**Hand-over note: motorised robot hand kit**

I visited a maker of science kits that sells to toy shops and schools. They have their own tool room and packing line, so tooling outlay is acceptable if it brings the piece cost down. They want a motorised robot hand, a right hand, that a child builds and then sets to tap out a rhythm. Their present kits run once and go in a drawer. This one should invite the child to change something and try again.

**What it must do**
- Four fingers tap a repeating rhythm of eight beats, at two to three beats a second.
- The child sets the rhythm by hand, without tools, screen or phone, and can see why each finger moves.
- Lying on a table, each fingertip lifts at least 8 mm. The hand must also run standing upright, for the shelf and the shop window.
- The thumb is posed by hand and stays where it is put.
- Children will hold the moving parts. Nothing may break, and it must carry on when they let go.

**Limits**
- Upright, no more than 230 mm high, to suit the shop shelves.
- No more than 180 g with cells and anything it stands on.
- 3 V from household cells, 0.42 W at work, and at least four hours of play on one set.
- Indoor use, from age eight. The electric toy standard IEC 62115 applies: the cells are reached only with a tool, and the screw stays with its cover.

**Building it**
- An eight-year-old should finish in about an hour with one small cross-head screwdriver. No glue and no soldering at home.

**Business**
- 100,000 kits a year.
- Works cost of at most 4 euros a kit, without cells and box. The buyer was firm on this.

**Design reasoning**

**What the rhythm asks for**

Eight beats for four fingers make 32 places that the child can fill or leave empty. At two to three beats a second, the pattern repeats about every three seconds. The fingers carry nothing, so the loads are their own weight, friction and a child's grip. The grip is the worst case: someone will hold a finger or the rhythm store while the motor runs.

**One motor and a drum of pegs**

Four motors with a control board would do it. A small motor weighs 17 g, so three more add 51 g. Even without a 17 g drum, the hand would reach 167 + 51 - 17 = 201 g, against 180 g allowed. Three more reducers and a board also do not suit a 4 euro kit, and the rhythm would be hidden in a chip. A drum with fixed bumps is cheap but cannot be changed.

I choose one motor and a drum with eight slots, into which the child slides pegs. A peg presses a finger's tail, the tip rises, the peg slips off and the tip falls. Four pegs, each 7.4 mm wide, fit side by side in a 30.4 mm slot. A peg can also stop between two places, where one tip may rise only about 6 mm, so raised pads on the rim mark the four places: a 0.7 mm ridge between the middle two, and a 0.9 mm step down to each outer one. The pads take seven of the eight gaps between the slots and the label takes the last, so every slot has a pad beside it. The kit has 16 pegs, half the places, which is enough for a varied rhythm.

**Where the drum goes**

The pegs sweep a circle of 32.5 mm radius. Under the palm, the drum would keep the hand from lying flat. In line behind the wrist, its axis would lie about 35 mm beyond the wrist edge. With 9 mm of clearance over the table, the edge would then stand at 35 + 32.5 + 9 = 76.5 mm and the fingertips near 234 mm, over the limit.

So the drum sits above the wrist, its axis 10.5 mm behind the edge and 57 mm above the palm side. The wrist edge can then stand 49 mm up, and the fingertips reach 207 mm.

**Fingers that fall by themselves**

Return springs would add four pieces and load the motor, so weight does the work. Each finger is one ABS lever: a 4.4 mm rod with cross pins, a tail 45.6 mm long, and a hollow body open to the palm. The pins drop into notched cradles on the base, and one cover closes all four.

On the table, the fingertips rest with the levers about 9° below level. The pegs let go about 3° below level. The 6° between gives 87 × sin 6° = 9.1 mm at the outer fingertips and 97 × sin 6° = 10.1 mm at the central ones.

Upright, a straight finger could balance on its pivot. The bodies therefore curl toward the palm, the stand leans 3° the same way, and a stop in the cover ends the lift before dead centre. A stop in each cradle ends the fall at 23°.

Two mouldings serve four fingers, the longer in the middle and the shorter outside. That saves two moulds. A triangle or a square on the rod tells them apart.

**From 4,700 rpm to 18**

Eight beats at 2.4 a second need 18 rpm at the drum. The chosen 130-size motor runs at up to 5,200 rpm. Spur pairs of 4:1 would need four stages for 256:1. A single-start worm on a 24-tooth wheel, then 12 to 32 teeth and 10 to 40, gives 24 × 2.67 × 4 = 256 in three meshes. The worm should also hold the drum when the motor is off.

The motor gives 0.4 mN·m at work. With an estimated efficiency of 0.32, the drum gets 0.4 × 256 × 0.32 = 33 mN·m. Four fingers lifted together need about 10 mN·m, an estimate that includes friction.

The gears are module 0.5, acetal against nylon at every mesh. The two compound gears run on plain 2 mm steel axles and the last wheel on a plastic sleeve, because at these speeds and loads ball bearings would only add cost.

**When a child holds the drum**

Stalled, the motor gives 2.2 mN·m, or 2.2 × 256 × 0.32 = 180 mN·m at the drum. On the last wheel's 10 mm pitch radius that is 18 N. The ten-tooth pinion would see 18 / (2.5 × 0.5 × 0.2) = 72 MPa, about where acetal yields.

A spring-loaded ratchet between the last wheel and the drum slips first, at an estimated 40 mN·m, or up to 50 with high friction. The pinion then sees 20 MPa. The spring is squeezed from 6.6 to 4.1 mm at 2 N/mm, so it presses with 5 N. A sleeve on its retainer stops against the hub and sets that length without a gauge.

**Cells and wiring**

Two AAA cells give 3 V. At 0.14 A, 1 Ah lasts about seven hours. AA cells would last longer but add about 23 g, giving 190 g. The AAA cells lie across the hand in a hump under the knuckles.

The positive contact feeds a resettable fuse, then the slide switch, then the motor. The fuse is for short circuits and the clutch protects the gears. The motor's two leads pass through holes in the base. The child pushes their bared ends into two brass eyelets and clamps them with polypropylene caps, so no soldering is needed. Knots behind notches take any pull on the leads.

**Moulds for 100,000 kits**

At this volume, steel moulds pay for every plastic piece but the drum's film label. ABS serves the case, drum, fingers and stand. Most pieces part between two plates, so their walls are drafted and their catches are reached through openings. Only the right gearbox shell, the thumb and the worm need a side core or pin. Contacts are stamped from strip. The motor, switch, fuse, eyelets, pins and screws are bought.

**Who builds what**

The factory fits contacts, fuse, switch and eyelets into the base, and presses together the worm and the clutch. The child then:
1. lays motor, axles, gears and clutch in one shell and closes the other with three screws;
2. screws the gearbox to the base and caps the leads;
3. slides the drum onto its hexagon and clicks in the support;
4. lays in the fingers, screws down their cover and clicks on the thumb;
5. fits the cells and their cover, the pegs and the stand.

All screws have cross recesses. The drum support, thumb and stand come off by hand.

**Check against the brief**

- Eight beats, set by hand and in plain view: met. The force to slide a peg, an estimated 6 to 15 N, is to be tested with children.
- Two to three beats a second: 2.4 by calculation on fresh cells, but missed as they run down. Speed falls roughly with voltage, so two beats need 3 × 2 / 2.4 = 2.5 V, and alkaline cells sink below 1.25 V each well before they are empty. A lower gear ratio or a faster motor must bring fresh cells close to three beats; then the rate and the 0.42 W, which has no margin, are to be tested over four hours.
- Fingertip lift of 8 mm: met by calculation with a peg in its own place, about 9 mm at the outer fingers. Missed with a peg set between two places, where one tip may rise only about 6 mm. The drum is therefore marked for its four places; pegs kept to them also avoid the missed finger upright. All 16 pegs of the supplied rhythm sit in their own places. Whether children keep to the marks is to be tested; the miss stays open until the slots themselves hold each peg to its place.
- Running upright: to be tested. A peg set between the first two or the last two places can miss the outer finger. The supplied rhythm uses neither position.
- Thumb stays put: to be tested.
- Held parts: the clutch covers the drive; its slip torque is to be tested. Missed for a hard push on a fingertip, which can bend the finger's rod for good.
- Height of 230 mm: met, 207 mm.
- Mass of 180 g: not shown. The hand is estimated at 150 g, and the stand as drawn has about 16 cm³ of ABS, or 17 g. That makes 167 g, too close for an estimate, so the mass of every piece must be worked out from the model before release.
- 3 V and 0.42 W: met, 3 × 0.14 = 0.42 W.
- Four hours of play: to be tested.
- IEC 62115: the cell cover needs a screwdriver and its necked screw stays in it. The full standard is to be tested.
- One hour's build: to be tested. One screwdriver, no glue or solder: met.
- 4 euros: not costed; the sum, piece by piece, must come before the moulds are ordered. One motor, weight-returned fingers, two finger moulds and plain bearings serve it.

Two weak spots remain. A finger rod yields at about 4 N on the tip: 4 × 92 / 8.4 = 44 MPa. A 6 mm rod would take about 10 N but needs wider cradles and cover openings. The rods must grow to at least that size between pins and body, while the tails stay slim so that no peg catches the next finger. How hard children push is to be measured before the size is fixed, and the cover tested with it: 10 N on the tip pries the pins up over the cradle's stop, 6 mm away, with 10 × 92 / 6 = 153 N. The stand is small, and the hand rocks about 1° in it. Switching off pushes upward with about 2 N, more than the toy's 1.6 N weight, so it must be steadied or screwed down through the plate's four holes.

The model below still has the slim rods, the 2.4-beat drive and slots that let a peg stop between places; all three must change before release.

design.py (build123d, millimetres) builds the pieces and their assembly, and ends with product, the parts list, where each made piece names the folder of its shop programs. Its other words: bodies: what moves as one, the first standing still; joins: how the copies of a body hold; joints: a tree, each at 0 in the pose drawn; holds_by: the pair that keeps a setting, or hand, or load; stops: copies that meet at the end of a range; couples: gears, screws, belts and cables; followers: pushed along until they touch; cables: drawn only; order: each copy with the way it comes from, and how far; show: about six seconds of the product at work; comes_out: pulls right out; limbs: a latch, tab or flap that bends as part of its piece; yearly: how many are made in a year; spec: the ratings, loads, sizes and flows of such a product; turn: leaves its place by turning; drives: what moves each axis; tools: tool points with their payload; tolerances: datums, sizes and fits that matter, by piece. Part 1 of 2:

FILE: design.py
"""A motor turns a peg drum, and the pegs lift and drop four fingers."""

from math import acos, atan2, cos, degrees, dist, pi, radians, sin, tan

from build123d import *

# The hand's own frame: x toward the little finger, y from the wrist to the tips, z from the palm to the back.

WALL, DRAFT, RIB_DRAFT = 1.5, 1, 0.6
CUT = Mode.SUBTRACT

# Screws: 2.3 x 8 pan head, thread-forming
SCREW_D, SCREW_LENGTH, PILOT, SCREW_HOLE, HEAD_ROOM, BOSS_D = 2.3, 8, 1.85, 2.5, 4.9, 4.8
CAPTIVE_NECK = (1.6, 3)  # the battery cover's screw is necked under its head, so it stays in the cover (IEC 62115)

# Base
BASE_HALF, BASE_NARROW, BASE_STEP, BASE_FRONT, BASE_CORNER = 39, 32, 39, 69, (2, 4.3, 5.8)
DECK, PLINTH, HUMP = 11, 12.7, 24
UNDER_DECK, HUMP_ROOF = DECK - WALL, HUMP - WALL
HUMP_X, HUMP_Y = (-38.6, 34.5), (40, 65.4)
SOCKET_X, SOCKET_Y, SOCKET_TOP = (20.4, 28), (0.5, 23.5), 21.5
SOCKET_ROOM = ((21.7, SOCKET_X[1] + 0.2), (1.9, 22.1), (UNDER_DECK - 0.5, 20.1))
CATCH_Y, CATCH_X, CATCH_HEIGHT = (9.5, 14.5), (22.6, 24.2), 0.45  # catch of the support's plug
SEAT_FLOOR, SEAT_RIM = 8, 13.5
MOUNT_Y, MOUNT_FACE, MOUNT_BOSS_END, WIRE_YS, WIRE_HOLE = 14.4, 2.9, 4.4, (7.2, 21.6), 4
TERMINALS, TERMINAL_FACE = [(-4.4, 10.5), (12.5, 10.5)], 8
EYELET_D, EYELET_BORE, EYELET_LENGTH, EYELET_FLANGE = 4, 3.4, 6, 0.3  # DIN 7340 tubular rivet
CAP_HEAD, CAP_PIN, CAP_BORE, CAP_RIB, CAP_GRIP = (6.2, 4.2), (3.2, 4.2), 1.7, (0.6, 3), 0.09  # terminal cap
POSTS, POST_TOP = [(-25.3, 56.3), (23.6, 59.8)], 37.3
THUMB_PIVOT, THUMB_PIN, THUMB_SEAT, THUMB_PIN_TOP, THUMB_SWING = (-45, 48.5), 6, 6, 12, (-13.5, 7)  # height and swing
THUMB_NECK, NECK_TOP, NECK_SIDE, CATCH_RAMP = 5.3, 7.5, -1.9, 60  # the neck under the pivot's head, on its outer side
LEAF_WIDTH, LEAF_THICK, LEAF_BEND, LEAF_BARB = 4.6, 1.1, 0.3, (2.2, 6.7, 7.3)  # the thumb's leaf, and its barb's width and land
LEAF_FACE, BARB_NOSE = -THUMB_PIN / 2, LEAF_BEND - THUMB_NECK / 2

# Battery bay for two IEC R03 (AAA) cells
CELL_D, CELL_LENGTH, CELL_Z, CELL_PITCH = 10.3, 44.3, 17, 11
BAY_X, BAY_Y = (-31.5, 19.5), sum(HUMP_Y) / 2
BAY_MID = sum(BAY_X) / 2
CELL_YS = (BAY_Y - CELL_PITCH / 2, BAY_Y + CELL_PITCH / 2)
LID_ROOM = ((-32.6, 20.6), (40.3, 65.7), (UNDER_DECK - 0.5, 11.2))
LID_SEAT, LID_BOSS_TOP = LID_ROOM[2][1], 18.4
LID_SCREW, LID_LUG, LID_TABS, TAB_WIDTH, SILL = (BAY_MID, 34), 5.2, (BAY_MID - 12, BAY_MID + 12), 6, 9.6
LID_RIM, LUG_BLEND = ((-29.3, 17.3), (41.9, 63.5)), 2
STRIP, CONTACT_WIDTH, CONTACT_HALF, DIMPLE_D, DIMPLE = 0.4, 9.2, 5.3, 3, 0.8  # contacts
TONGUE, TAG_WIDTH, TAG_REACH, TAG_DROP = (4.2, 2.6), 2.6, 4.7, 5.6
CONTACT_PLAY, TOOTH = 0.2, [(0, -3.3), (0.4, -3.2), (0.4, -2.7), (0, -0.8)]
CONTACT_RADIUS, TAG_ROOT, TAG_Z = 0.6, 3 * STRIP - TAG_DROP, CELL_Z - TAG_DROP
# Each contact: its width, the places of its dimples and of its tongues, and whether it has a solder tag
BRIDGE_CONTACT = (CONTACT_WIDTH + CELL_PITCH, [CELL_PITCH / 2], [-CELL_PITCH / 2], False)
PLUS_CONTACT, MINUS_CONTACT = (CONTACT_WIDTH, [0], [], True), (CONTACT_WIDTH, [], [0], True)
CELL_SPRING = dict(wire=0.5, outer=5.4, active_coils=3, free_length=7.5, fitted_length=BAY_X[1] - BAY_X[0] - 2 * STRIP - DIMPLE - CELL_LENGTH)

# Slide switch and its cover
SWITCH_AT, SWITCH_BODY, SWITCH_PIN, SWITCH_TRAVEL, KNOB = (37.2, 52.5, 6.7), (5.5, 11.5, 5.6), (3, 0.5, 1), 3, 3
SWITCH_SCREWS, SWITCH_SCREW_FACE, SWITCH_SEAT, NEST_END = [(27, 45.5), (27, 59.5)], 2.3, 3.7, 4.7
SWITCH_LID, SWITCH_LID_EDGE, SWITCH_LID_PLAY, SWITCH_LID_WALL = (0.3, 1.7), 21, 0.25, 1.3
SWITCH_NOTCH, NOTCH_DRAFT = ((36, 40), (SWITCH_AT[1] - 3.7, SWITCH_AT[1] + 3.7), (-1, 8.6)), 3
LEAD_D, LEAD_WAY_X = 1.1, 23.4

# Resettable fuse, on its two legs between the plus contact's tag and the switch's middle pin, its disc 1.5 mm clear of all plastic
FUSE_D, FUSE_THICK, FUSE_PITCH, FUSE_WIRE = 7.9, 3, 5.1, 0.5
FUSE_AT = (26.5, SWITCH_AT[1] + (SWITCH_PIN[1] + FUSE_WIRE) / 2, 16.6)

# Gearbox: drawn in side view, x along the hand, y up from the table, z across from the seam
GEARBOX_X, HEAD_HALF, LEG_HALF, SHELL = -26.8, 11.5, 10.3, 1.4
GEARBOX_TOP, LEG_Y = 72, (2.5, 31.3)
HEAD = [(31.5, 48), (31.5, 64), (20, 64), (20, GEARBOX_TOP), (-19.6, GEARBOX_TOP), (-19.6, 43), (6.5, 37.5), (6.5, 48)]
SHELL_SCREWS, SHELL_SCREW_FACE, SPIGOT = [(27, 59.1), (-2, 44.3), (17.5, 15.5)], 2.9, 1.4
WIRE_NOTCH, MOUNT_NOTCH, MOUNT_BOSS, PAD_Y, BULGE_D = 1.5, 5.2, SEAT_FLOOR + SHELL - MOUNT_BOSS_END, -7, 25.2
MOTOR_Y, MOTOR_FACE = 19.5, 47.5
MOTOR_D, MOTOR_FLATS, MOTOR_LENGTH, MOTOR_NOSE, MOTOR_TAIL, BRUSH_CAP = 20.1, 15.1, 25, (6.15, 1.7), (10, 2.3), (8.5, 1.4, 4.5)  # 130 size
SHAFT_D, GEAR_BORE, PRESS_BORE, AXLE_LENGTH, CLUTCH_SHAFT = 2, 2.1, 1.94, 20, 24
PRESS_BAND = (-0.04, 0.03)  # limits of the press bore, so that the widest still grips its shaft
MOTOR_SHAFT, VENT_BORE = (-28, 10), 1.1  # each press bore steps down to a vent, and its shaft stops on the step

# Gear train, 256 : 1
MODULE, PRESSURE_ANGLE, BACKLASH, MESH_PLAY = 0.5, 20, 0.1, 0.05
WORM_PITCH_D, WORM_LENGTH, LEAD = 5, 10, pi * MODULE
SMALL_TEETH, SMALL_PINION, LARGE_TEETH, LARGE_PINION, CLUTCH_TEETH = 24, 12, 32, 10, 40
SMALL_Z, LARGE_Z = (-5, -1.25, 1.25), (-4.2, -1.7, 3)
SPINDLE = (-10.5, 57)
SMALL_AT = (MOTOR_Y - (WORM_PITCH_D + MODULE * SMALL_TEETH) / 2 - MESH_PLAY, 56)
WORM_FLOOR = MOTOR_FACE + MOTOR_SHAFT[1] - SMALL_AT[1]
FIRST_SPAN = MODULE * (SMALL_PINION + LARGE_TEETH) / 2 + MESH_PLAY
SECOND_SPAN = MODULE * (LARGE_PINION + CLUTCH_TEETH) / 2 + MESH_PLAY


def bearing(a, b):
    return degrees(atan2(b[1] - a[1], b[0] - a[0]))


def polar(r, angle, about=(0, 0)):
    return about[0] + r * cos(radians(angle)), about[1] + r * sin(radians(angle))


TRAIN = dist(SPINDLE, SMALL_AT)
LARGE_AT = polar(SECOND_SPAN, bearing(SPINDLE, SMALL_AT) + degrees(acos((SECOND_SPAN**2 + TRAIN**2 - FIRST_SPAN**2) / (2 * SECOND_SPAN * TRAIN))), SPINDLE)

# Overload clutch, along its axis from the gearbox's seam
RETAINER_Z, CLUTCH_WHEEL_Z, RATCHET_Z, FLANGE_Z, JOURNAL_END, HEX_Z = (-6.6, -4.6), (-0.5, 2), 5, (7.8, 9.8), 13, (13.5, 23.3)
NECK_D, FLANGE_D, JOURNAL_D, HEX_AF = 6.3, 14.4, 12.5, 5.5
RATCHET_TEETH, RATCHET_FLANK, RATCHET_TIP, RATCHET_ROOT = 8, 52, 0.35, 0.45  # tooth form
RETAINER_D, SLEEVE_D, CLUTCH_SHAFT_Z = 5.6, 3.9, SHELL + 0.3 - HEAD_HALF  # the retainer's sleeve stops on the hub and so sets the spring's length
# 2 N/mm: 5.1 N as fitted and 6.5 N over the teeth, so it slips near 40 mN m (34 to 50 with the friction)
CLUTCH_SPRING = dict(wire=0.5, outer=5.2, active_coils=3, free_length=6.6, fitted_length=CLUTCH_WHEEL_Z[0] - RETAINER_Z[1])

# Drum and pegs
DRUM_X, PLACE_PITCH, SLOTS, DRUM_ANGLE = 2.5, 7.6, 8, 7.5
DRUM_HALF, RIM_R, LIP_R, SLOT_FLOOR, HUB_Z = 2 * PLACE_PITCH, 23.7, 26.2, 20.3, (-15.7, 16.9)
RIM_WALL, RIM_STEP, CHANNEL_HALF, WEB_R, WEB_HALF = 1.6, 0.2, 2.35, (6, 18.3), 0.7
PEG_LENGTH, PEG_WIDTH, PEG_THICK, KEY_AT = 12.2, 7.4, 2, 3.3
PEG_GRIP, BEAD_R, SPINDLE_D = 0.12, 25.9, 4.2
# The rhythm: places 1 to 4 in each slot, index first; a peg between two places lifts both fingers.
RHYTHM = [(1, 4), (2,), (2, 4), (3,), (1, 4), (1, 2, 3), (2, 3, 4), (1, 2)]
LABEL = (25.5, 10, 0.2)
PLACE_MARK = (5, 0.7, 0.5)  # the marks' width, the height of each step, and half the ridge's thickness

# Drum support, in side view; z is the hand's x
SUPPORT_Z, SUPPORT_TOP_Z, SUPPORT_KNEE, SUPPORT_BAR, SUPPORT_HEEL = (20.2, 32), 23.6, 23.2, 41, -13
SUPPORT = [(23.5, SOCKET_TOP + 0.2), (23.5, SUPPORT_BAR), (-2.5, SUPPORT_BAR), (-2.5, 63.5), (-18, 63.5), (-18, SOCKET_TOP + 0.2)]

# Fingers: pivot x, y and splay toward the thumb
KNUCKLES = {"index": (-16.2, 59.4, 9.5), "middle": (-0.5, 59.8, -1), "ring": (14.9, 59.1, -11.5), "little": (31.1, 56.1, -24)}
PIVOT_Z, DROPPED, LIFTED, BACK_WALL = 33, -23, 0, 3  # the upper stop lies short of dead centre
TILT = {"index": -3.8, "middle": -3.8, "ring": DROPPED, "little": DROPPED}
ROD_D, PIN_D, PIN_LENGTH, FINGER_ROOT, FINGER_WALL = 4.4, 4.2, 9.2, 13.5, 1.3
CRADLE_HALF, CRADLE_GAP, CRADLE_TOP, NOTCH_D, ROOT_BEVEL = (4.3, 4.7), 4.7, 35.2, 4.4, 0.9
# Each tail ends in a flat land, which a peg presses down and not aside
TAIL, LAND_LENGTH, LAND_HEIGHT = 45.6, 4, 0.6
# Sections along a finger: distance from the pivot, half width, height of the back over the rod
CENTRAL = dict(
    mark=3,
    bones=[[(FINGER_ROOT + ROOT_BEVEL, 7.4, 3.4), (24, 7.3, 4), (36, 7.1, 4.1)], [(41, 7, 4.4), (55, 6.8, 3.6), (69, 6.4, 1)], [(74, 6.1, -0.8), (86, 5.9, -7), (97, 5.6, -15.5)]],
    bands=[[(32.8, 6.9, 3.8), (34.2, 7.4, 5.4), (43.2, 7.3, 5.6), (44.6, 6.7, 4.1)], [(64.9, 6.3, 1.7), (67, 6.8, 3.1), (76.8, 6.4, -0.3), (78, 5.8, -2.7)]],
    room=[(15.3, 7.4, 3.4), (24, 7.3, 4), (38, 7, 4.1), (55, 6.8, 3.6), (70, 6.3, 0.4), (86, 5.9, -7.3), (95.4, 5.6, -14.5)],
    rim=[(22, -12), (32.5, -11.7), (33.5, -12.4), (43, -12.1), (44, -11.3), (64, -12)], belly=[(80, -17.4), (98, -17.5)])
OUTER = dict(
    mark=4,
    bones=[[(FINGER_ROOT + ROOT_BEVEL, 7.4, 3.4), (22, 7.3, 3.8), (33, 7.1, 3.7)], [(40, 7, 3.5), (55, 6.8, 1.6), (70, 6.3, -2.8)], [(73, 5.9, -4.8), (80.5, 5.7, -10.2), (87, 5.4, -17.5)]],
    bands=[[(29.8, 6.9, 3.5), (31.2, 7.4, 5.1), (41.4, 7.3, 4.8), (43, 6.7, 3.1)], [(66, 6.2, -1.8), (68.4, 6.7, -0.7), (75.4, 6.3, -4.5), (76.6, 5.6, -7.3)]],
    room=[(15.3, 7.4, 3.4), (24, 7.3, 3.8), (38, 7, 3.5), (55, 6.8, 1.5), (69, 6.2, -2.9), (79, 5.7, -9.6), (85.4, 5.4, -16.1)],
    rim=[(22, -12), (29.5, -12), (30.5, -12.7), (41, -12.7), (42, -12), (61, -13.5)], belly=[(73, -18.6), (88, -19.4)])

# Hinge cover
COVER = [(-32.5, 61.2), (-27.8, 49.6), (-19.3, 52.4), (20, 52.4), (34.8, 46.5), (39.5, 57.8), (21.5, 64.4), (-22.6, 64.4)]
COVER_Z, COVER_WALL, COVER_SCREW_FACE = (CRADLE_TOP + 0.1, 40.5), 1.4, 38.7
CAP_D, CAP_AHEAD, CAP_TOP, STOP_AHEAD = 10.2, 6, 44, (9.7, 10.8)

# Thumb: outlines of its three bones and two knuckles
THUMB_TOP, KNUCKLE_TOP = 18, 19.2
THUMB_BONES = [[(-40, 39), (-40.8, 57), (-50.5, 61.8), (-58.5, 48)],
               [(-60.3, 52.5), (-50.8, 59.8), (-59.3, 78.8), (-72, 74)],
               [(-71.9, 79), (-59.2, 79), (-59.6, 90.5), (-62, 95.2), (-65.6, 97.5), (-68, 96)]]
THUMB_KNUCKLES = [[(-55.2, 45.9), (-47, 59.6), (-47.3, 62.8), (-49.8, 64.3), (-52.6, 63.5), (-62.2, 56), (-63.3, 51.7), (-61.6, 47.4), (-58, 45.6)],
                  [(-70.6, 71.3), (-57.8, 76.2), (-56.8, 79.2), (-58.9, 82), (-71.8, 81.6), (-75, 76.9), (-73.8, 73.1)]]
THUMB_ROOM = [(-41.4, 41.3), (-42.2, 56.1), (-52.9, 61.3), (-60.8, 79), (-61.1, 90.1), (-63.1, 94.1), (-66.9, 95), (-70.2, 80), (-73.1, 76.6),
              (-72.6, 74.3), (-69.5, 72.5), (-60.4, 55.6), (-61.6, 51.8), (-60.4, 48.6), (-57.8, 47.3), (-55.6, 48.2)]

# Stand: x across, y from the palm to the back of the hand, as the hand's z
WRIST, PLATE_THICK, PLATE_HALF, PLATE_Y, PLATE_CORNER, PLATE_NECK = 49, 2.5, 30.5, (22.5, 48), (6.5, 4.7), 4
LEAN = 3  # toward the palm, so that the fingers fall back by their weight
COLUMN = Pos(0, 0, WRIST) * Rot(-LEAN, 0, 0) * Pos(0, 0, -WRIST)
FLOOR = COLUMN.inverse()
COLUMN_HALF, COLUMN_WALLS, CHEEK, STAND_TONGUE, PALM_CHEEK = 15.7, (1.8, 2.4), 5, 12, 16  # column and socket
HOOK_WIDTH, HOOK_LENGTH, BARB = 8, 17, 0.6
BARB_WIDTH, BARB_Z = HOOK_WIDTH - 1, WRIST + WALL + 0.15
STAND_RIBS, RIB_NOTCH = (DRUM_X - COLUMN_HALF + 0.5, DRUM_X + COLUMN_HALF - 0.5), 5  # in the base, under the stand's palm cheeks


def outline(points, radius=0):
    """A polygon with rounded corners."""
    with BuildSketch() as sketch:
        Polygon(*points, align=None)
        if radius:
            fillet(sketch.vertices(), radius)
    return sketch.sketch


def oblong(x, y, radius=0):
    return outline([(x[0], y[0]), (x[1], y[0]), (x[1], y[1]), (x[0], y[1])], radius)


def inset(shape, by):
    with BuildSketch() as sketch:
        add(shape)
        offset(amount=-by, kind=Kind.INTERSECTION)
    return sketch.sketch


def about(middle, size):
    return middle - size / 2, middle + size / 2


def prism(sketch, z0, z1, draft=0, mode=Mode.ADD):
    """Extrudes the sketch from z0, where it has its full size, to z1 with draft."""
    solid = extrude(sketch, abs(z1 - z0), taper=draft, mode=Mode.PRIVATE)
    add(Pos(0, 0, z0) * (solid if z1 > z0 else solid.mirror(Plane.XY)), mode=mode)


def block(x, y, z, mode=Mode.ADD):
    prism(oblong(x, y), *z, mode=mode)


def boss(at, d, z0, z1, draft=0, mode=Mode.ADD):
    """A round boss or hole of diameter d at z0, which narrows toward z1."""
    height = abs(z1 - z0)
    plane = Plane((*at, z0), z_dir=(0, 0, z1 - z0))
    add(Solid.make_cone(d / 2, d / 2 - height * tan(radians(draft)), height, plane) if draft else Solid.make_cylinder(d / 2, height, plane), mode=mode)


def lead_in(at, d, z, way, size=0.3):
    """Chamfers the mouth at z of a hole that runs on along way (1 or -1)."""
    add(Solid.make_cone(d / 2 + size, d / 2, size, Plane((*at, z), z_dir=(0, 0, way))), mode=CUT)


def top_edges(part):
    return part.faces().sort_by(Axis.Z)[-1].outer_wire().edges()


def crowned(sketch, z0, z1, size, edge=chamfer):
    """A drafted block whose top edge is chamfered or rounded."""
    with BuildPart() as part:
        prism(sketch, z0, z1, DRAFT)
        edge(top_edges(part), size)
    return part.part


def false_screw(at, z):
    """A moulded slotted screw head."""
    boss(at, 5, z - 0.2, z + 0.8, 20)
    with Locations(Location((*at, 0), (0, 0, 50))):
        block((-3, 3), (-0.45, 0.45), (z + 0.3, z + 1), CUT)


def knuckle(name):
    x, y, splay = KNUCKLES[name]
    return Location((x, y, 0), (0, 0, splay))


def leg_section(grow=0):
    """The gearbox leg from above, about its seam: a round front and a narrow back."""
    half, back, (y0, y1) = LEG_HALF + grow, LEG_HALF - 2 + grow, (LEG_Y[0] - grow, LEG_Y[1] + grow)
    with BuildSketch() as sketch:
        with BuildLine():
            Polyline((-half, y1 - 4), (-half, y0 + 5), (-back, y0 + 3.5), (-back, y0), (back, y0), (back, y0 + 3.5), (half, y0 + 5), (half, y1 - 4))
            ThreePointArc((half, y1 - 4), (0, y1), (-half, y1 - 4))
        make_face()
    return sketch.sketch


def lid_lug(grow, edge):
    """The battery cover's screw lug, blended into an edge at that y."""
    radius = LID_LUG + grow
    with BuildSketch() as sketch:
        with Locations(LID_SCREW):
            Circle(radius)
            Rectangle(2 * radius, edge - LID_SCREW[1], align=(Align.CENTER, Align.MIN))
        add(oblong(about(BAY_MID, 2 * (radius + LUG_BLEND + 1)), (edge, edge + 1)))
        fillet(sketch.vertices().filter_by_position(Axis.Y, *about(edge, 0.1)).sort_by(Axis.X)[1:3], LUG_BLEND - grow / 4)
    return sketch.sketch


def base_outline(shrink=0):
    """The skirt; at the thumb's side its wrist corner steps in with the gearbox's seat."""
    x0, x1, x2, (step, y0, y1) = shrink - BASE_HALF, BASE_NARROW - shrink, BASE_HALF - shrink, BASE_CORNER
    corner = [(x0, y1 + shrink / 2), (x0 + step, y0 + shrink / 2), (x0 + step, shrink)]
    with BuildSketch() as sketch:
        Polygon(*corner, (x1, shrink), (x1, BASE_STEP + shrink), (x2, BASE_STEP + shrink), (x2, BASE_FRONT - shrink), (x0, BASE_FRONT - shrink), align=None)
        fillet(sketch.vertices().group_by(Axis.Y)[-1], 4.5 - shrink)
    return sketch.sketch


def socket_room():
    """The pocket for the support's plug, cored from below."""
    with BuildPart() as room:
        prism(oblong(*SOCKET_ROOM[:2]), *SOCKET_ROOM[2], RIB_DRAFT)
    return room.part


def eyelet_seat():
    """A straight hole with four crush ribs"""
    with BuildPart() as seat:
        boss((0, 0), EYELET_D + 0.3, 0, EYELET_LENGTH + 0.3)
        with PolarLocations(0, 4):
            block((EYELET_D / 2 - 0.045, EYELET_D), about(0, 0.6), (1, EYELET_LENGTH + 1), CUT)
    return seat.part


def bay_wall(slots):
    """An end wall of the battery bay, the backs of its contacts on x = 0, with a T-slot (y, width) for each contact, which closes on the strip at its floor."""
    with BuildPart() as wall:
        prism(oblong((-1.4, 1.9), (HUMP_Y[0] + 1 - BAY_Y, HUMP_Y[1] - 1 - BAY_Y)), HUMP_ROOF + 0.2, LID_SEAT, RIB_DRAFT)
        for y, width in slots:
            prism(oblong((-0.1, STRIP + 0.14), about(y, width + 2 * CONTACT_PLAY - 0.01)), LID_SEAT, HUMP_ROOF + 0.2, RIB_DRAFT, CUT)
            prism(oblong((0.3, 2.5), about(y, width - 2)), LID_SEAT, HUMP_ROOF + 0.2, RIB_DRAFT, CUT)
            if len(slots) > 1:
                block((-2, 0.2), about(y, TAG_WIDTH + 1), (LID_SEAT - 0.5, LID_SEAT + 1.6), CUT)
    return wall.part


def rod_side(ahead, tilt, side):
    """The height of a finger rod's top (side 1) or underside (-1), so far ahead of its pivot."""
    return PIVOT_Z + ahead * tan(radians(tilt)) + side * ROD_D / 2 / cos(radians(tilt))


def cradle():
    """Two notched cheeks for the cross pins. The front wall stops the falling finger; the back wall props it until the cover is on."""
    half_x, half_y = CRADLE_HALF
    front = rod_side(half_y, DROPPED, -1)
    back = rod_side(-half_y, BACK_WALL, -1)
    with BuildPart() as part:
        prism(oblong((CRADLE_GAP / 2 - 0.1, half_x), (-half_y, half_y)), HUMP - 1.2, CRADLE_TOP, RIB_DRAFT)
        mirror(about=Plane.YZ)
        prism(oblong((-3.2, 3.2), (half_y - 1.3, half_y)), HUMP - 1.2, front, RIB_DRAFT)
        prism(oblong((-3.2, 3.2), (-half_y, 1.3 - half_y)), HUMP - 1.2, back, RIB_DRAFT)
        with BuildSketch(Plane.YZ):
            with Locations((0, PIVOT_Z + 3)):
                SlotCenterToCenter(6, NOTCH_D, rotation=90)
        extrude(amount=half_x + 1, both=True, mode=CUT)
    return part.part


def pivot_relief():
    """What is taken from the outer side of the thumb's pivot, from below, to leave a neck and a ramp under its head."""
    flare = 3
    with BuildPart() as relief:
        prism(oblong((-5, NECK_SIDE + 0.1), about(0, 8)), 0, NECK_TOP + 1, RIB_DRAFT)
        with BuildSketch(Plane.XZ):
            neck, top = THUMB_NECK / 2, NECK_TOP + flare / tan(radians(CATCH_RAMP))
            Polygon((0, 0), (neck - NECK_TOP * tan(radians(RIB_DRAFT)), 0), (neck, NECK_TOP), (neck + flare, top), (0, top), align=None)
        revolve(axis=Axis.Z, mode=CUT)
    return Pos(*THUMB_PIVOT) * relief.part


def switch_nest():
    """Two ribs from the screw bosses to the skirt, each with a lip behind the switch, and a lead-in; about the switch's middle."""
    (front, _, _), (depth, length, _) = SWITCH_AT, SWITCH_BODY
    back, end = front - depth, length / 2 - 0.02
    with BuildPart() as nest:
        rib = [(back - 3.2, end), (back - 1.4, end), (back - 1.4, end - 1.7), (back, end - 1.7), (back, end), (front + 0.8, end), (front + 0.8, end + 1.4), (back - 3.2, end + 1.4)]
        prism(outline(rib), HUMP_ROOF + 0.2, NEST_END, RIB_DRAFT)
        block((HUMP_X[1] - 1, BASE_HALF), (0, length), (UNDER_DECK + 0.2, HUMP), CUT)
        mirror(about=Plane.XZ)
        prism(oblong((back - 0.6, front + 2), about(0, length + 1.2)), NEST_END, NEST_END + 1, 30, CUT)
    return nest.part


def make_base():
    hump_room = [(low + WALL, high - WALL) for low, high in (HUMP_X, HUMP_Y)]
    seat = Pos(GEARBOX_X, 0)
    with BuildPart() as base:
        # Skirt, the plinth over the battery cover, and the hump over the cells
        add(crowned(base_outline(), 0, DECK, 0.4))
        prism(oblong((-37.6, 33.5), (BASE_STEP - 0.2, BASE_FRONT - 0.8), 2.5), DECK - 0.2, PLINTH, 8)
        prism(lid_lug(1.8, BASE_STEP - 0.2), DECK - 0.2, PLINTH, 8)
        add(crowned(oblong(HUMP_X, HUMP_Y, 1.6), DECK - 0.6, HUMP, 1.1))
        with Locations(knuckle("little")):  # this cradle overhangs the hump and stands on the deck
            prism(oblong(*[about(0, 2 * half + 0.4) for half in CRADLE_HALF]), DECK - 0.2, HUMP - 0.9, RIB_DRAFT)
        prism(base_outline(WALL), 0, UNDER_DECK, DRAFT, CUT)
        prism(oblong(*hump_room, 0.8), UNDER_DECK, HUMP_ROOF, DRAFT, CUT)

        # Thumb pivot, cored from below
        with BuildPart():
            prism(oblong((THUMB_PIVOT[0], 0.6 - BASE_HALF), about(THUMB_PIVOT[1], 6.2)), 0, THUMB_SEAT, DRAFT)
            boss(THUMB_PIVOT, THUMB_PIN + 1.2, 0, THUMB_SEAT, DRAFT)
            boss(THUMB_PIVOT, THUMB_PIN + 0.04, THUMB_SEAT, THUMB_PIN_TOP - 1.2, RIB_DRAFT)
            boss(THUMB_PIVOT, THUMB_PIN - 0.1, THUMB_PIN_TOP - 1.2, THUMB_PIN_TOP, 30)
            add(pivot_relief(), mode=CUT)
            boss(THUMB_PIVOT, 2.8, 0, THUMB_PIN_TOP - WALL, DRAFT, CUT)
        prism(oblong((THUMB_PIVOT[0], 2.5 - BASE_HALF), about(THUMB_PIVOT[1], 3.2)), 0, THUMB_SEAT - WALL, DRAFT, CUT)

        # Sunk seat of the gearbox, its screw and the two wire holes
        with BuildPart():
            prism(seat * leg_section(1.5), DECK - 0.6, SEAT_RIM, DRAFT)
            prism(seat * leg_section(1.6), UNDER_DECK + 0.2, SEAT_FLOOR - WALL, DRAFT)
            boss((GEARBOX_X, MOUNT_Y), 8, SEAT_FLOOR - 1, MOUNT_FACE, DRAFT)
        with BuildPart(mode=CUT):
            prism(seat * leg_section(0.25), SEAT_RIM, SEAT_FLOOR, DRAFT)
            boss((GEARBOX_X, MOUNT_Y), BOSS_D + 0.5, SEAT_FLOOR, MOUNT_BOSS_END, DRAFT)
            boss((GEARBOX_X, MOUNT_Y), SCREW_HOLE, 0, SEAT_FLOOR)
            for y in WIRE_YS:
                boss((GEARBOX_X, y), WIRE_HOLE, SEAT_FLOOR - 2, SEAT_FLOOR + 1)

        # Socket of the drum support, terminal bosses, and the battery cover's screw boss and sills
        with BuildPart():
            add(crowned(oblong(SOCKET_X, SOCKET_Y), DECK - 0.2, SOCKET_TOP, 0.5))
            for at in TERMINALS:
                boss(at, 7.2, DECK - 0.2, 16, DRAFT)
                boss(at, 7, 16, 16.5, 45)
                boss(at, 7.2, UNDER_DECK + 0.2, TERMINAL_FACE)
            boss(LID_SCREW, BOSS_D + 0.2, PLINTH - 0.2, LID_BOSS_TOP, DRAFT)
            prism(oblong(about(BAY_MID, 1.2), (LID_SCREW[1] + 1.5, HUMP_Y[0] + 0.8)), PLINTH - 0.2, 17, DRAFT)
            for x in LID_TABS:
                block(about(x, TAB_WIDTH + 3), (LID_ROOM[1][1], BASE_FRONT - 1), (SILL - WALL, SILL))
        with BuildPart(mode=CUT):
            add(socket_room())
            block((CATCH_X[0] - 0.3, CATCH_X[1] + 0.15), (CATCH_Y[0] - 0.5, CATCH_Y[1] + 0.5), (DECK + 5, SOCKET_ROOM[2][1] + CATCH_HEIGHT + 0.05))
            for at in TERMINALS:
                add(Pos(*at, TERMINAL_FACE) * eyelet_seat())
            block(*LID_ROOM)
            prism(lid_lug(0.2, LID_ROOM[1][0]), *LID_ROOM[2])
            boss(LID_SCREW, PILOT, LID_SEAT, LID_BOSS_TOP, RIB_DRAFT)
            for x in LID_TABS:
                block(about(x, TAB_WIDTH + 0.6), (LID_ROOM[1][1] - 0.2, BASE_FRONT - 1.7), (SILL, PLINTH + 1))
                block(about(x, TAB_WIDTH + 0.6), (BASE_FRONT - 2, BASE_FRONT), (DECK, PLINTH + 1))
            prism(oblong(*SWITCH_NOTCH[:2]), *SWITCH_NOTCH[2], NOTCH_DRAFT)

        # Two ribs, level with the rim, bear on the stand's palm cheeks; a motor lead lies in a notch of one
        with BuildPart():
            for x in STAND_RIBS:
                prism(oblong(about(x, 1.4), (WALL - 0.5, PALM_CHEEK + 1)), UNDER_DECK + 0.2, 0, RIB_DRAFT)
            prism(oblong(about(STAND_RIBS[0], 3), about(WIRE_YS[0], LEAD_D + 0.2)), 0, RIB_NOTCH, DRAFT, CUT)

        # Inside the hump: the bay's end walls, a rib between the cells, the bosses of the switch cover and the switch's nest
        with BuildPart():
            add(Pos(BAY_X[0], BAY_Y) * bay_wall([(0, CONTACT_WIDTH + CELL_PITCH)]))
            add(Pos(BAY_X[1], BAY_Y) * Rot(0, 0, 180) * bay_wall([(y - BAY_Y, CONTACT_WIDTH) for y in CELL_YS]))
            block(about(BAY_MID, 30), about(BAY_Y, 1.2), (HUMP_ROOF + 0.2, HUMP_ROOF - 2.6))
            add(Pos(0, SWITCH_AT[1]) * switch_nest())
            for at in SWITCH_SCREWS:
                boss(at, BOSS_D, HUMP_ROOF + 0.2, SWITCH_SEAT, RIB_DRAFT)
                boss(at, PILOT, SWITCH_SEAT, HUMP_ROOF - 2, RIB_DRAFT, CUT)

        # On the hump: four cradles and the posts of the hinge cover
        with BuildPart():
            for at in POSTS:
                boss(at, BOSS_D + 0.4, HUMP - 0.2, POST_TOP, RIB_DRAFT)
                boss(at, PILOT, POST_TOP, HUMP + 0.2, RIB_DRAFT, CUT)
                lead_in(at, PILOT - 0.02, POST_TOP, -1)
        with Locations(*[knuckle(name) for name in KNUCKLES]):
            add(cradle())
    return base.part


def make_battery_cover():
    x, y = [(low + 0.2, high - 0.2) for low, high in LID_ROOM[:2]]
    z = (LID_SEAT - WALL, LID_SEAT)
    with BuildPart() as cover:
        prism(oblong(x, y, 0.8), *z)
        prism(lid_lug(0, y[0]), *z)
        with BuildPart():  # a rim enters the bay, and two ribs lie under the cells
            prism(oblong(*LID_RIM), z[1] - 0.2, z[1] + 0.5)
            prism(inset(oblong(*LID_RIM), 1), z[1] - 0.2, z[1] + 0.5, mode=CUT)
            for tab in LID_TABS:
                block(about(tab, 1), LID_RIM[1], (z[1] - 0.2, z[1] + 0.5))
        for tab in LID_TABS:
            block(about(tab, TAB_WIDTH), (y[1] - 1, y[1] + 1.6), (z[0], z[1] - 0.3))
        boss(LID_SCREW, PILOT, *z, mode=CUT)  # the screw's thread is wound through once; its neck then turns freely and cannot drop out
        boss(LID_SCREW, HEAD_ROOM + 0.6, z[0], z[0] + 0.3, mode=CUT)
    return cover.part


def make_switch_cover():
    """Shuts the corner over the switch, the fuse and both solder tags, and holds the tags and the switch in their seats."""
    (x, y, z), (depth, _, height), (face, back) = SWITCH_AT, SWITCH_BODY, SWITCH_LID
    edge, wall, near, far = SWITCH_LID_EDGE, SWITCH_LID_WALL, BASE_STEP + WALL + SWITCH_LID_PLAY, BASE_FRONT - WALL - SWITCH_LID_PLAY
    with BuildPart() as cover:
        with BuildSketch(mode=Mode.PRIVATE) as plate:
            add(base_outline(WALL + SWITCH_LID_PLAY))
            add(oblong((edge, BASE_HALF), (near, BASE_FRONT)), mode=Mode.INTERSECT)
        prism(plate.sketch, face, back)
        # Walls on the two open sides reach the deck; the long one goes on up to the tags, and the two leads pass a notch in the short one
        prism(outline([(edge, near), (x - depth, near), (x - depth, near + wall), (edge + wall, near + wall), (edge + wall, far), (edge, far)]), back, TAG_Z - 0.05, RIB_DRAFT)
        for span in ((BASE_STEP, HUMP_Y[0] + WALL + 0.7), (HUMP_Y[1] - WALL - 0.4, BASE_FRONT)):
            prism(oblong((edge - 1, x), span), TAG_Z + 1, UNDER_DECK - 0.1, DRAFT, CUT)
        prism(oblong(about(LEAD_WAY_X, LEAD_D + 0.2), about(near, 4)), UNDER_DECK, UNDER_DECK - 2 * LEAD_D - 0.1, DRAFT, CUT)
        # A tongue fills the notch under the knob, and two ribs bear on the switch
        block((x - 1, BASE_HALF - 0.1), about(y, 6.6), (face, back))
        prism(oblong((x + 0.3, BASE_HALF - 0.1), about(y, 6.6)), back, z - KNOB / 2 - 0.3, NOTCH_DRAFT)
        for side in (-1, 1):
            prism(oblong((x - depth + 0.5, x - 0.3), about(y + side * 4.4, 1.2)), back, z - height / 2 - 0.05, DRAFT)
        # Sunk screw wells, whose mouths centre the cover on the base's bosses
        with Locations(*SWITCH_SCREWS):
            boss((0, 0), 7.4, back, NEST_END - 0.2, DRAFT)
            boss((0, 0), BOSS_D - 0.2, SWITCH_SEAT, NEST_END, mode=CUT)
            boss((0, 0), HEAD_ROOM, face, SWITCH_SCREW_FACE, mode=CUT)
            boss((0, 0), SCREW_HOLE, face, NEST_END, mode=CUT)
            lead_in((0, 0), BOSS_D - 0.2, NEST_END - 0.2, -1)
    return cover.part


def contact_plate(width, dimples, tongues, tag):
    """A battery contact, its back on z = 0 and y toward the roof of the bay: dimples for plus poles, tongues for springs."""
    slope = DIMPLE * 2
    with BuildPart() as plate:
        prism(oblong(about(0, width), (TAG_ROOT if tag else -CONTACT_HALF, CONTACT_HALF), CONTACT_RADIUS), 0, STRIP)
        for side in (-1, 1):  # a barb on each edge bites 0.2 mm into the slot's wall
            prism(outline([(side * (width / 2 + out), y) for out, y in TOOTH][::side]), 0, STRIP)
        for x in dimples:
            boss((x, 0), DIMPLE_D + slope, STRIP, STRIP + DIMPLE, 45)
            boss((x, 0), DIMPLE_D + slope, 0, DIMPLE, 45, CUT)
        for x in tongues:
            block(about(x, TONGUE[0]), (-STRIP / 2, TONGUE[1]), (0, STRIP), CUT)
            with BuildSketch(Plane.YZ.offset(x)):
                add(oblong(about(0, STRIP), (0, TONGUE[1] + STRIP / 2)))
            extrude(amount=TONGUE[0] / 2, both=True)
        if tag:
            block(about(0, TAG_WIDTH), (STRIP * 2 - TAG_DROP, 0.5 + TAG_ROOT), (0, STRIP))
            with BuildSketch(Plane.YZ):
                with Locations((2 * STRIP - TAG_DROP, -STRIP)):
                    Circle(2 * STRIP)
                    Circle(STRIP, mode=CUT)
                    Rectangle(3, 3, align=(Align.MAX, Align.MIN), mode=Mode.INTERSECT)
                add(oblong((-TAG_DROP, STRIP - TAG_DROP), (-TAG_REACH, -STRIP)))
            extrude(amount=TAG_WIDTH / 2, both=True)
    return plate.part


def make_bridge_contact():
    return contact_plate(*BRIDGE_CONTACT)


def make_plus_contact():
    return contact_plate(*PLUS_CONTACT)


def make_minus_contact():
    return contact_plate(*MINUS_CONTACT)


def coil(spring):
    with BuildPart() as tube:
        boss((0, 0), spring["outer"], 0, spring["fitted_length"])
        boss((0, 0), spring["outer"] - 2 * spring["wire"], 0, spring["fitted_length"], mode=CUT)
    return tube.part


def make_cell_spring():
    return coil(CELL_SPRING)


def make_clutch_spring():
    return coil(CLUTCH_SPRING)


def make_terminal_cap():
    """A hollow pin whose two ribs spring it oval in the eyelet: about 20 N in and out. The bared ends lie beside the ribs and under the head, which stops on the flange."""
    (across, height), (pin_d, length), (rib, land) = CAP_HEAD, CAP_PIN, CAP_RIB
    with BuildPart() as cap:
        with BuildSketch(mode=Mode.PRIVATE) as head:
            RegularPolygon(across / 2, 8, major_radius=False, rotation=22.5)
        prism(head.sketch, 0, -height, DRAFT)
        chamfer(cap.edges().group_by(Axis.Z)[0], 0.4)
        boss((0, 0), pin_d, 0, length, RIB_DRAFT)
        chamfer(top_edges(cap), 0.2)
        with BuildPart():
            boss((0, 0), EYELET_BORE + CAP_GRIP, 0, land)
            boss((0, 0), EYELET_BORE + CAP_GRIP, land, length - 0.3, 15)
            block(about(0, across), about(0, rib), (0, length), Mode.INTERSECT)
        boss((0, 0), CAP_BORE, length, WALL - height, RIB_DRAFT, CUT)
    return cap.part


def leg(wall, top):
    """Half of the gearbox leg, or with a wall the room in it."""
    with BuildPart() as part:
        add(Plane((0, 0, 0), x_dir=(0, 0, 1), z_dir=(0, 1, 0)) * extrude(leg_section(-wall), top + 1, mode=Mode.PRIVATE))
        prism(oblong((LEG_Y[0] + wall + 0.01, LEG_Y[1] - wall - 0.01), (SEAT_FLOOR + wall, top)), 0, HEAD_HALF, DRAFT, Mode.INTERSECT)
    return part.part


def half_shell(small_boss, large_boss):
    """What the two shells share, seam on z = 0: walls, top pad, motor cradle and axle seats."""
    floor, leg_floor, motor_end = HEAD_HALF - SHELL, LEG_HALF - SHELL, MOTOR_FACE - MOTOR_LENGTH
    with BuildPart() as shell:
        add(crowned(outline(HEAD, 1.6), 0, HEAD_HALF, 1.2, fillet))
        add(leg(0, 50))
        boss(SPINDLE, BULGE_D, 0, 7.5, DRAFT)
        pad = [(0, 1.5), (5.2, 1.35), (6.8, -0.25)]
        loft([Pos(0, 0, z) * outline([(PAD_Y - 5.3, GEARBOX_TOP - 0.5), (PAD_Y + 5.3, GEARBOX_TOP - 0.5), (PAD_Y + 4.8 - h - z / 50, GEARBOX_TOP + h), (PAD_Y - 4.8 + h + z / 50, GEARBOX_TOP + h)]) for z, h in pad], ruled=True)
        prism(inset(outline(HEAD), SHELL), 0, floor, DRAFT, CUT)
        add(leg(SHELL, 51), mode=CUT)
        boss(SPINDLE, BULGE_D - 2 * SHELL, 0, 7.5 - SHELL, DRAFT, CUT)
        with BuildPart():  # cradle of a 130-size motor
            for y in ((MOTOR_FACE + 0.1, MOTOR_FACE + 1.5), about(motor_end + 9, 1.2), about(MOTOR_FACE - 6, 1.2), (motor_end - 1.5, motor_end - 0.1)):
                prism(oblong((8, LEG_Y[1]), y), leg_floor + 0.4, 0.2, RIB_DRAFT)
            prism(oblong((7.9, 9.2), (motor_end - 1.3, MOTOR_FACE + 1.3)), leg_floor + 0.4, 0.2, RIB_DRAFT)
            add(leg(SHELL - 0.4, 52), mode=Mode.INTERSECT)
            add(Plane((MOTOR_Y, MOTOR_FACE, 0), x_dir=(0, 0, 1), z_dir=(0, 1, 0)) * motor_can(0.1), mode=CUT)
        with BuildPart():
            for at, end in ((SMALL_AT, small_boss), (LARGE_AT, large_boss)):
                boss(at, BOSS_D, floor + 0.2, end, RIB_DRAFT)
                mouth = SHAFT_D + 0.04 + 2 * (floor - end) * tan(radians(RIB_DRAFT))  # the axle is located at the bottom of its seat
                boss(at, mouth, end, floor + 0.15, RIB_DRAFT, CUT)
                lead_in(at, mouth - 0.02, end, 1)
    return shell.part


def wire_notches(d, ys):
    for y in ys:
        add(Solid.make_cylinder(d / 2, SHELL + 1.2, Plane((y, SEAT_FLOOR - 0.5, 0), z_dir=(0, 1, 0))), mode=CUT)


def make_left_shell():
    floor, motor_end = HEAD_HALF - SHELL, MOTOR_FACE - MOTOR_LENGTH
    with BuildPart() as shell:
        add(half_shell(SMALL_Z[2] + 0.2, LARGE_Z[2] + 0.2))
        for x in ((11.5, MOTOR_Y - 3.6), (MOTOR_Y + 3.6, 27.6)):  # the leads pass the rear bulkhead
            prism(oblong(x, (motor_end - 2, motor_end + 0.5)), 0, LEG_HALF - SHELL, DRAFT, CUT)
        block(about(MOTOR_Y, BRUSH_CAP[0] + 0.8), (motor_end - 0.3, motor_end + BRUSH_CAP[2] + 0.5), (MOTOR_FLATS / 2, MOTOR_FLATS / 2 + BRUSH_CAP[1] + 0.3), CUT)  # room for the brush cap
        with BuildPart():
            for at, root in zip(SHELL_SCREWS, (floor, floor, LEG_HALF - SHELL)):
                boss(at, BOSS_D + 0.1, root + 0.2, -SPIGOT, RIB_DRAFT)
                boss(at, PILOT, -SPIGOT, root - 0.3, RIB_DRAFT, CUT)
                lead_in(at, PILOT - 0.02, -SPIGOT, 1)
            for at, heading in zip(SHELL_SCREWS, (0, -100)):  # ribs tie the two posts of the head to the wall
                with Locations(Location((*at, 0), (0, 0, heading))):
                    prism(oblong((1.6, 3.9), about(0, 2.4)), floor + 0.2, 0.2, RIB_DRAFT)
        boss(SPINDLE, JOURNAL_D + 2.6, HEAD_HALF - 0.2, HEAD_HALF + 0.5, 20)
        boss(SPINDLE, JOURNAL_D + 0.25, floor - 1, HEAD_HALF + 1, mode=CUT)
        lead_in(SPINDLE, JOURNAL_D + 0.25, floor, 1)
        wire_notches(WIRE_NOTCH, WIRE_YS)
        wire_notches(MOUNT_NOTCH, [MOUNT_Y])
    return shell.part


def make_right_shell():
    floor, face = HEAD_HALF - SHELL, HEAD_HALF
    with BuildPart() as shell:
        add(half_shell(0.2 - SMALL_Z[0], 0.2 - LARGE_Z[0]))
        boss(SPINDLE, BOSS_D, floor + 0.2, 0.2 - RETAINER_Z[0], RIB_DRAFT)
        boss(SPINDLE, GEAR_BORE, 0.2 - RETAINER_Z[0], floor, mode=CUT)
        lead_in(SPINDLE, GEAR_BORE, 0.2 - RETAINER_Z[0], 1)

        # Vents, switch panel, conduits and a screw head, all for show
        with BuildPart():
            vents((-17, -9.8), (48.5, 49.5), face, (0, 1.7), 11)
            vents((15.5, 22.3), (55.3, 56.3), face, (0, 1.7), 4)
            false_screw((19, 51.8), face)
            prism(oblong((-1.5, 7.5), (50.5, 68)), face - 0.1, face + 2.5, 12)
            for y in ((52.5, 59), (60.2, 62.5), (63.7, 66)):
                prism(oblong((0.5, 5.5), y), face + 2.5, face + 1, 10, CUT)
            prism(oblong(about(PAD_Y, 1.3), (GEARBOX_TOP - 1.3, GEARBOX_TOP + 0.5)), 5, face + 0.2, DRAFT)
            prism(oblong(about(PAD_Y, 1.4), (48, GEARBOX_TOP - 0.4)), face - 0.5, face + 0.6, 12)
            vents((PAD_Y, -0.8), (54, 55.2), face, (0, 4.3), 3)

        # Screw wells, which also take the other shell's posts
        with BuildPart():
            for at, outside in zip(SHELL_SCREWS, (face, face, LEG_HALF)):
                boss(at, 7.6, outside - SHELL + 0.2, 0, RIB_DRAFT)
        with BuildPart(mode=CUT):
            for at in SHELL_SCREWS:
                boss(at, HEAD_ROOM + 0.1, face + 1, SHELL_SCREW_FACE, RIB_DRAFT)
                boss(at, BOSS_D + 0.1, 0, SPIGOT)
                boss(at, SCREW_HOLE, 0, face)

        # Boss for the screw from the base
        wire_notches(WIRE_NOTCH, WIRE_YS)
        mount = Plane((MOUNT_Y, MOUNT_BOSS_END, 0), z_dir=(0, 1, 0))
        add(Solid.make_cylinder(BOSS_D / 2 + 0.1, MOUNT_BOSS, mount))
        add(Solid.make_cylinder(PILOT / 2, MOUNT_BOSS + 1, mount), mode=CUT)
        mirror(about=Plane.XY, mode=Mode.REPLACE)
    return shell.part


def gear_outline(teeth):
    """Involute teeth, the first on +x."""
    pitch = MODULE * teeth / 2
    base, tip, root = pitch * cos(radians(PRESSURE_ANGLE)), pitch + MODULE, pitch - 1.25 * MODULE

    def flank(r, side):
        a, a0 = acos(min(base / r, 1)), radians(PRESSURE_ANGLE)
        return polar(r, side * degrees((LEAD - BACKLASH) / 4 / pitch + tan(a0) - a0 - tan(a) + a))

    start = max(base, root)
    with BuildLine() as tooth:
        for side in (-1, 1):
            ThreePointArc(*[flank(r, side) for r in (start, (start + tip) / 2, tip)])
            if start > root:
                Line(flank(root, side), flank(start, side))
        Line(flank(tip, -1), flank(tip, 1))
        Line(flank(root, 1), Vector(flank(root, -1)).rotate(Axis.Z, 360 / teeth))
    with BuildSketch() as sketch:
        make_face([edge.rotate(Axis.Z, 360 * k / teeth) for k in range(teeth) for edge in tooth.edges()])
    return sketch.sketch


def compound_gear(lower, upper, z):
    with BuildPart() as gear:
        prism(gear_outline(lower), z[0], z[1])
        prism(gear_outline(upper), z[1], z[2])
        boss((0, 0), GEAR_BORE, z[0], z[2], mode=CUT)
        lead_in((0, 0), GEAR_BORE, z[0], 1, 0.2)
    return gear.part


def make_small_gear():
    return compound_gear(SMALL_PINION, SMALL_TEETH, SMALL_Z)


def make_large_gear():
    return compound_gear(LARGE_TEETH, LARGE_PINION, LARGE_Z)


def make_worm():
    """Single start, right hand, pressed on the motor's 2 mm shaft; at +x a groove lies on z = 0."""
    pitch, slope = WORM_PITCH_D / 2, tan(radians(PRESSURE_ANGLE))
    half = lambda r: (LEAD + BACKLASH) / 4 + (r - pitch) * slope
    root, beyond = pitch - 1.2 * MODULE, pitch + MODULE + 0.1
    with BuildPart() as groove:
        with BuildSketch(Plane.XZ):
            Polygon((root, -half(root)), (beyond, -half(beyond)), (beyond, half(beyond)), (root, half(root)), align=None)
        sweep(path=Edge.make_helix(LEAD, LEAD, pitch), is_frenet=True)
    with BuildPart() as worm:
        add(Solid.make_cylinder(pitch + MODULE, WORM_LENGTH, Plane((0, 0, -WORM_LENGTH / 2), x_dir=(1, 1, 0), z_dir=(0, 0, 1))))
        for turn in range(-4, 4):
            add(Pos(0, 0, turn * LEAD) * groove.part, mode=CUT)
        boss((0, 0), PRESS_BORE, -WORM_LENGTH / 2, WORM_FLOOR, mode=CUT)
        boss((0, 0), VENT_BORE, WORM_FLOOR, WORM_LENGTH / 2, mode=CUT)
        lead_in((0, 0), PRESS_BORE, -WORM_LENGTH / 2, 1, 0.2)
    return worm.part


def ratchet(way, phase):
    """A ring of ramp teeth that stand along way (1 or -1); their flanks run through the axis, so two rings bed on each other."""
    run = 1 / tan(radians(RATCHET_FLANK))

    def section(r):
        half = r * tan(pi / 2 / RATCHET_TEETH)
        levels = [(half + (RATCHET_ROOT + 0.1) * run, -RATCHET_ROOT - 0.1), (half - RATCHET_TIP * run, RATCHET_TIP)]
        corners = [(r, side * y, RATCHET_Z + way * z) for side, rows in ((1, levels), (-1, levels[::-1])) for y, z in rows]
        return Face(Wire.make_polygon(corners))

    with BuildPart() as tooth:
        loft([section(SLEEVE_D / 2 + 0.1), section(NECK_D / 2 + 0.2)], ruled=True)
    with BuildPart() as ring:
        with PolarLocations(0, RATCHET_TEETH, start_angle=phase):
            add(tooth.part)
        boss((0, 0), NECK_D - 0.1, RATCHET_Z - 1, RATCHET_Z + 1, mode=Mode.INTERSECT)
    return ring.part


def make_clutch_wheel():
    with BuildPart() as wheel:
        prism(gear_outline(CLUTCH_TEETH), *CLUTCH_WHEEL_Z)
        boss((0, 0), NECK_D, CLUTCH_WHEEL_Z[1], RATCHET_Z - RATCHET_ROOT)
        add(ratchet(1, 0))
        boss((0, 0), SLEEVE_D, CLUTCH_WHEEL_Z[0], RATCHET_Z + 1, mode=CUT)
    return wheel.part


def hexagon(across):
    with BuildSketch() as sketch:
        RegularPolygon(across / 2, 6, major_radius=False)
    return sketch.sketch

def make_clutch_hub():
    with BuildPart() as hub:
        prism(hexagon(HEX_AF), *HEX_Z, RIB_DRAFT)
        chamfer(top_edges(hub), 0.4)
        boss((0, 0), FLANGE_D, *FLANGE_Z, DRAFT)
        boss((0, 0), JOURNAL_D, FLANGE_Z[1], JOURNAL_END - 0.4, RIB_DRAFT)
        boss((0, 0), JOURNAL_D - 0.1, JOURNAL_END - 0.4, JOURNAL_END, 45)
        boss((0, 0), 8, JOURNAL_END, HEX_Z[0])
        boss((0, 0), JOURNAL_D - 2.6, FLANGE_Z[0], JOURNAL_END - 1.6, DRAFT, CUT)
        boss((0, 0), NECK_D + 0.2, JOURNAL_END - 1.5, RATCHET_Z + RATCHET_ROOT, DRAFT)
        add(ratchet(-1, 180 / RATCHET_TEETH))
        shaft_end = CLUTCH_SHAFT_Z + CLUTCH_SHAFT
        boss((0, 0), PRESS_BORE, RATCHET_Z - 1, shaft_end, mode=CUT)
        boss((0, 0), VENT_BORE, shaft_end, shaft_end + WALL, mode=CUT)
        boss((0, 0), 2.8, HEX_Z[1], shaft_end + WALL, DRAFT, CUT)
        lead_in((0, 0), PRESS_BORE, RATCHET_Z + RATCHET_ROOT, 1)
    return hub.part


def make_clutch_retainer():
    """Pressed on the shaft until its sleeve meets the hub; the sleeve's draft leaves the wheel 0.1 mm to turn on it."""
    end, grip_end = RATCHET_Z + RATCHET_ROOT, RETAINER_Z[1] + 1
    with BuildPart() as retainer:
        boss((0, 0), RETAINER_D, *RETAINER_Z)
        boss((0, 0), SLEEVE_D, RETAINER_Z[1], end, RIB_DRAFT)
        chamfer(top_edges(retainer), 0.2)
        boss((0, 0), PRESS_BORE, RETAINER_Z[0], grip_end, mode=CUT)
        boss((0, 0), SHAFT_D + 0.04, grip_end, end, mode=CUT)
    return retainer.part


def peg_slot():
    """A slot, wider at its mouths. A key on its leading wall holds the pegs in and one way up; a bead at the tip of each thin lip
    springs 0.06 mm against them at 0.7 % strain, so that a peg slides with 6 to 15 N and keeps its place."""
    grip, key, out = (PEG_THICK - PEG_GRIP) / 2, SLOT_FLOOR + KEY_AT, LIP_R + 1
    with BuildPart() as slot:
        for z in (0, DRUM_HALF):
            lean = z * tan(radians(RIB_DRAFT))
            half, floor, land = PEG_THICK / 2 + 0.1 + lean, SLOT_FLOOR - 0.15 - lean, 0.45 - lean
            with BuildSketch(Plane.XY.offset(z)):
                Polygon((floor, -half), (key - land - 0.1, -half), (key - land, 0.65 - half), (key + land, 0.65 - half), (key + land + 0.1, -half), (out, -half), (out, half), (floor, half), align=None)
        loft(ruled=True)
        with BuildPart(mode=CUT):  # the bead has drafted flanks, a level crest and a lead-in
            for z, crest, gap in ((0, 0.24, grip), (DRUM_HALF - 1.5, 0.1, grip), (DRUM_HALF, 0.08, grip + 0.25)):
                with BuildSketch(Plane.XY.offset(z)):
                    Polygon((BEAD_R - crest, gap), (BEAD_R + crest, gap), (BEAD_R + crest + 0.15, gap + 0.5), (BEAD_R - crest - 0.15, gap + 0.5), align=None)
            loft(ruled=True)
            mirror(about=Plane.XZ)
        mirror(about=Plane.XY)
    return slot.part


def drum_web():
    """A ring and four spokes that widen toward it."""
    with BuildSketch() as windows:
        Circle(WEB_R[1])
        Circle(WEB_R[0], mode=CUT)
        with PolarLocations(0, 4):
            Polygon((0, -1.7), (RIM_R, -5.5), (RIM_R, 5.5), (0, 1.7), align=None, mode=CUT)
        fillet(windows.vertices(), 0.8)
    with BuildSketch() as web:
        Circle(RIM_R - RIM_WALL + 0.2)
        add(windows.sketch, mode=CUT)
    return web.sketch


def make_drum():
    lean, inner = PLACE_PITCH * tan(radians(DRAFT)), RIM_R - RIM_WALL
    with BuildPart() as drum:
        # Half of the rim, with a step between the places
        with BuildSketch(Plane.XZ):
            Polygon((inner, 0), (RIM_R, 0), (RIM_R - lean, PLACE_PITCH), (RIM_R - lean - RIM_STEP, PLACE_PITCH), (RIM_R - 2 * lean - RIM_STEP, DRUM_HALF), (inner + 0.2, DRUM_HALF), align=None)
        revolve(axis=Axis.Z)
        with PolarLocations(0, SLOTS):
            prism(oblong((SLOT_FLOOR - 1.45, LIP_R + 0.1), (-CHANNEL_HALF, CHANNEL_HALF), 0.5), 0, DRUM_HALF, RIB_DRAFT)
        # Stepped pads mark the places: a ridge between the middle two, and an end before each outer one. The label takes the eighth gap.
        width, step, ridge = PLACE_MARK
        with Locations(*[Rot(0, 0, (gap + 0.5) * 360 / SLOTS) for gap in range(2, SLOTS + 1)]):
            prism(oblong((RIM_R - 1, RIM_R + step), about(0, width)), 0, PLACE_PITCH, DRAFT)
            prism(oblong((RIM_R - 0.8, RIM_R + 2 * step), about(0, width + 1)), 0, ridge, DRAFT)
        # The web, and a rib on each of its spokes
        prism(drum_web(), 0, WEB_HALF)
        with PolarLocations(0, 4):
            prism(oblong((3, SLOT_FLOOR - 0.8), (-0.7, 0.7)), 0, 12, RIB_DRAFT)
        mirror(about=Plane.XY)
        for end in HUB_Z:
            boss((0, 0), 9, 0, end, RIB_DRAFT)
        with BuildPart(mode=CUT):
            prism(hexagon(HEX_AF + 0.1), HUB_Z[0], -5, RIB_DRAFT)
            boss((0, 0), SPINDLE_D, -5, 0, RIB_DRAFT)
            boss((0, 0), SPINDLE_D + 0.25, HUB_Z[1], 0, RIB_DRAFT)
            boss((0, 0), SPINDLE_D + 1.2, HUB_Z[1], HUB_Z[1] - 0.6, 45)
            boss((0, 0), HEX_AF + 1.3, HUB_Z[0], HUB_Z[0] + 0.8, 45)
        with PolarLocations(0, SLOTS):
            add(peg_slot(), mode=CUT)
    return drum.part


def make_peg():
    half = PEG_THICK / 2
    with BuildPart() as peg:
        prism(oblong((0, PEG_LENGTH), about(0, PEG_WIDTH), 1.7), -half, half)
        chamfer(peg.edges().group_by(Axis.Z)[0] + peg.edges().group_by(Axis.Z)[-1], 0.3)
        block(about(KEY_AT, 1.2), about(0, 9), (-half, 0.65 - half), CUT)
        for k in range(6):  # thumb grip
            block(about(6.6 + 0.8 * k, 0.4), about(0, 9), (half - 0.15, half), CUT)
    return peg.part


def make_label():
    """Blank film, its first edge on the x axis, curved down to the drum's rim."""
    width, length, thick = LABEL
    with BuildPart() as label:
        with BuildSketch(Plane.XZ):
            add(oblong(about(0, width), (0, thick)))
        revolve(axis=Axis((0, 0, -RIM_R), (-1, 0, 0)), revolution_arc=degrees(length / RIM_R))
    return label.part


def support_slope():
    """What lies beyond the support's outer rim, which leans in from the foot, upward and toward the wrist."""
    with BuildPart() as beyond:
        with BuildSketch(Plane.YZ):
            Polygon((-30, SUPPORT_Z[1]), (SUPPORT_KNEE, SUPPORT_Z[1]), (SUPPORT_BAR - 1.5, SUPPORT_TOP_Z), (100, SUPPORT_TOP_Z), (100, 70), (-30, 70), align=None)
        extrude(amount=60, both=True)
        with BuildSketch(Plane.XZ):
            Polygon((SOCKET_Y[0] - 0.5, SUPPORT_Z[1]), (SOCKET_Y[0] - 0.5, 70), (-60, 70), (-60, SUPPORT_TOP_Z), (SUPPORT_HEEL, SUPPORT_TOP_Z), align=None)
        extrude(amount=100, both=True)
    return beyond.part


def vents(x, y, z, pitch, count):
    """A row of false louvres: the first spans x and y, the others follow at a pitch along (x, y)."""
    with Locations(*[(k * pitch[0], k * pitch[1]) for k in range(count)]):
        prism(oblong(x, y), z - 0.1, z + 0.5, 15)


def catch_window():
    """Frees the leaf of the support's plug, and lets the steel reach its barb."""
    top = SOCKET_ROOM[2][1]
    with BuildPart() as window:
        block((CATCH_Y[0] - 1.3, CATCH_Y[1] + 1.3), (top - 0.05, top + 1.2), (SOCKET_X[1] - 0.1, SUPPORT_Z[1] - SHELL))
    return window.part
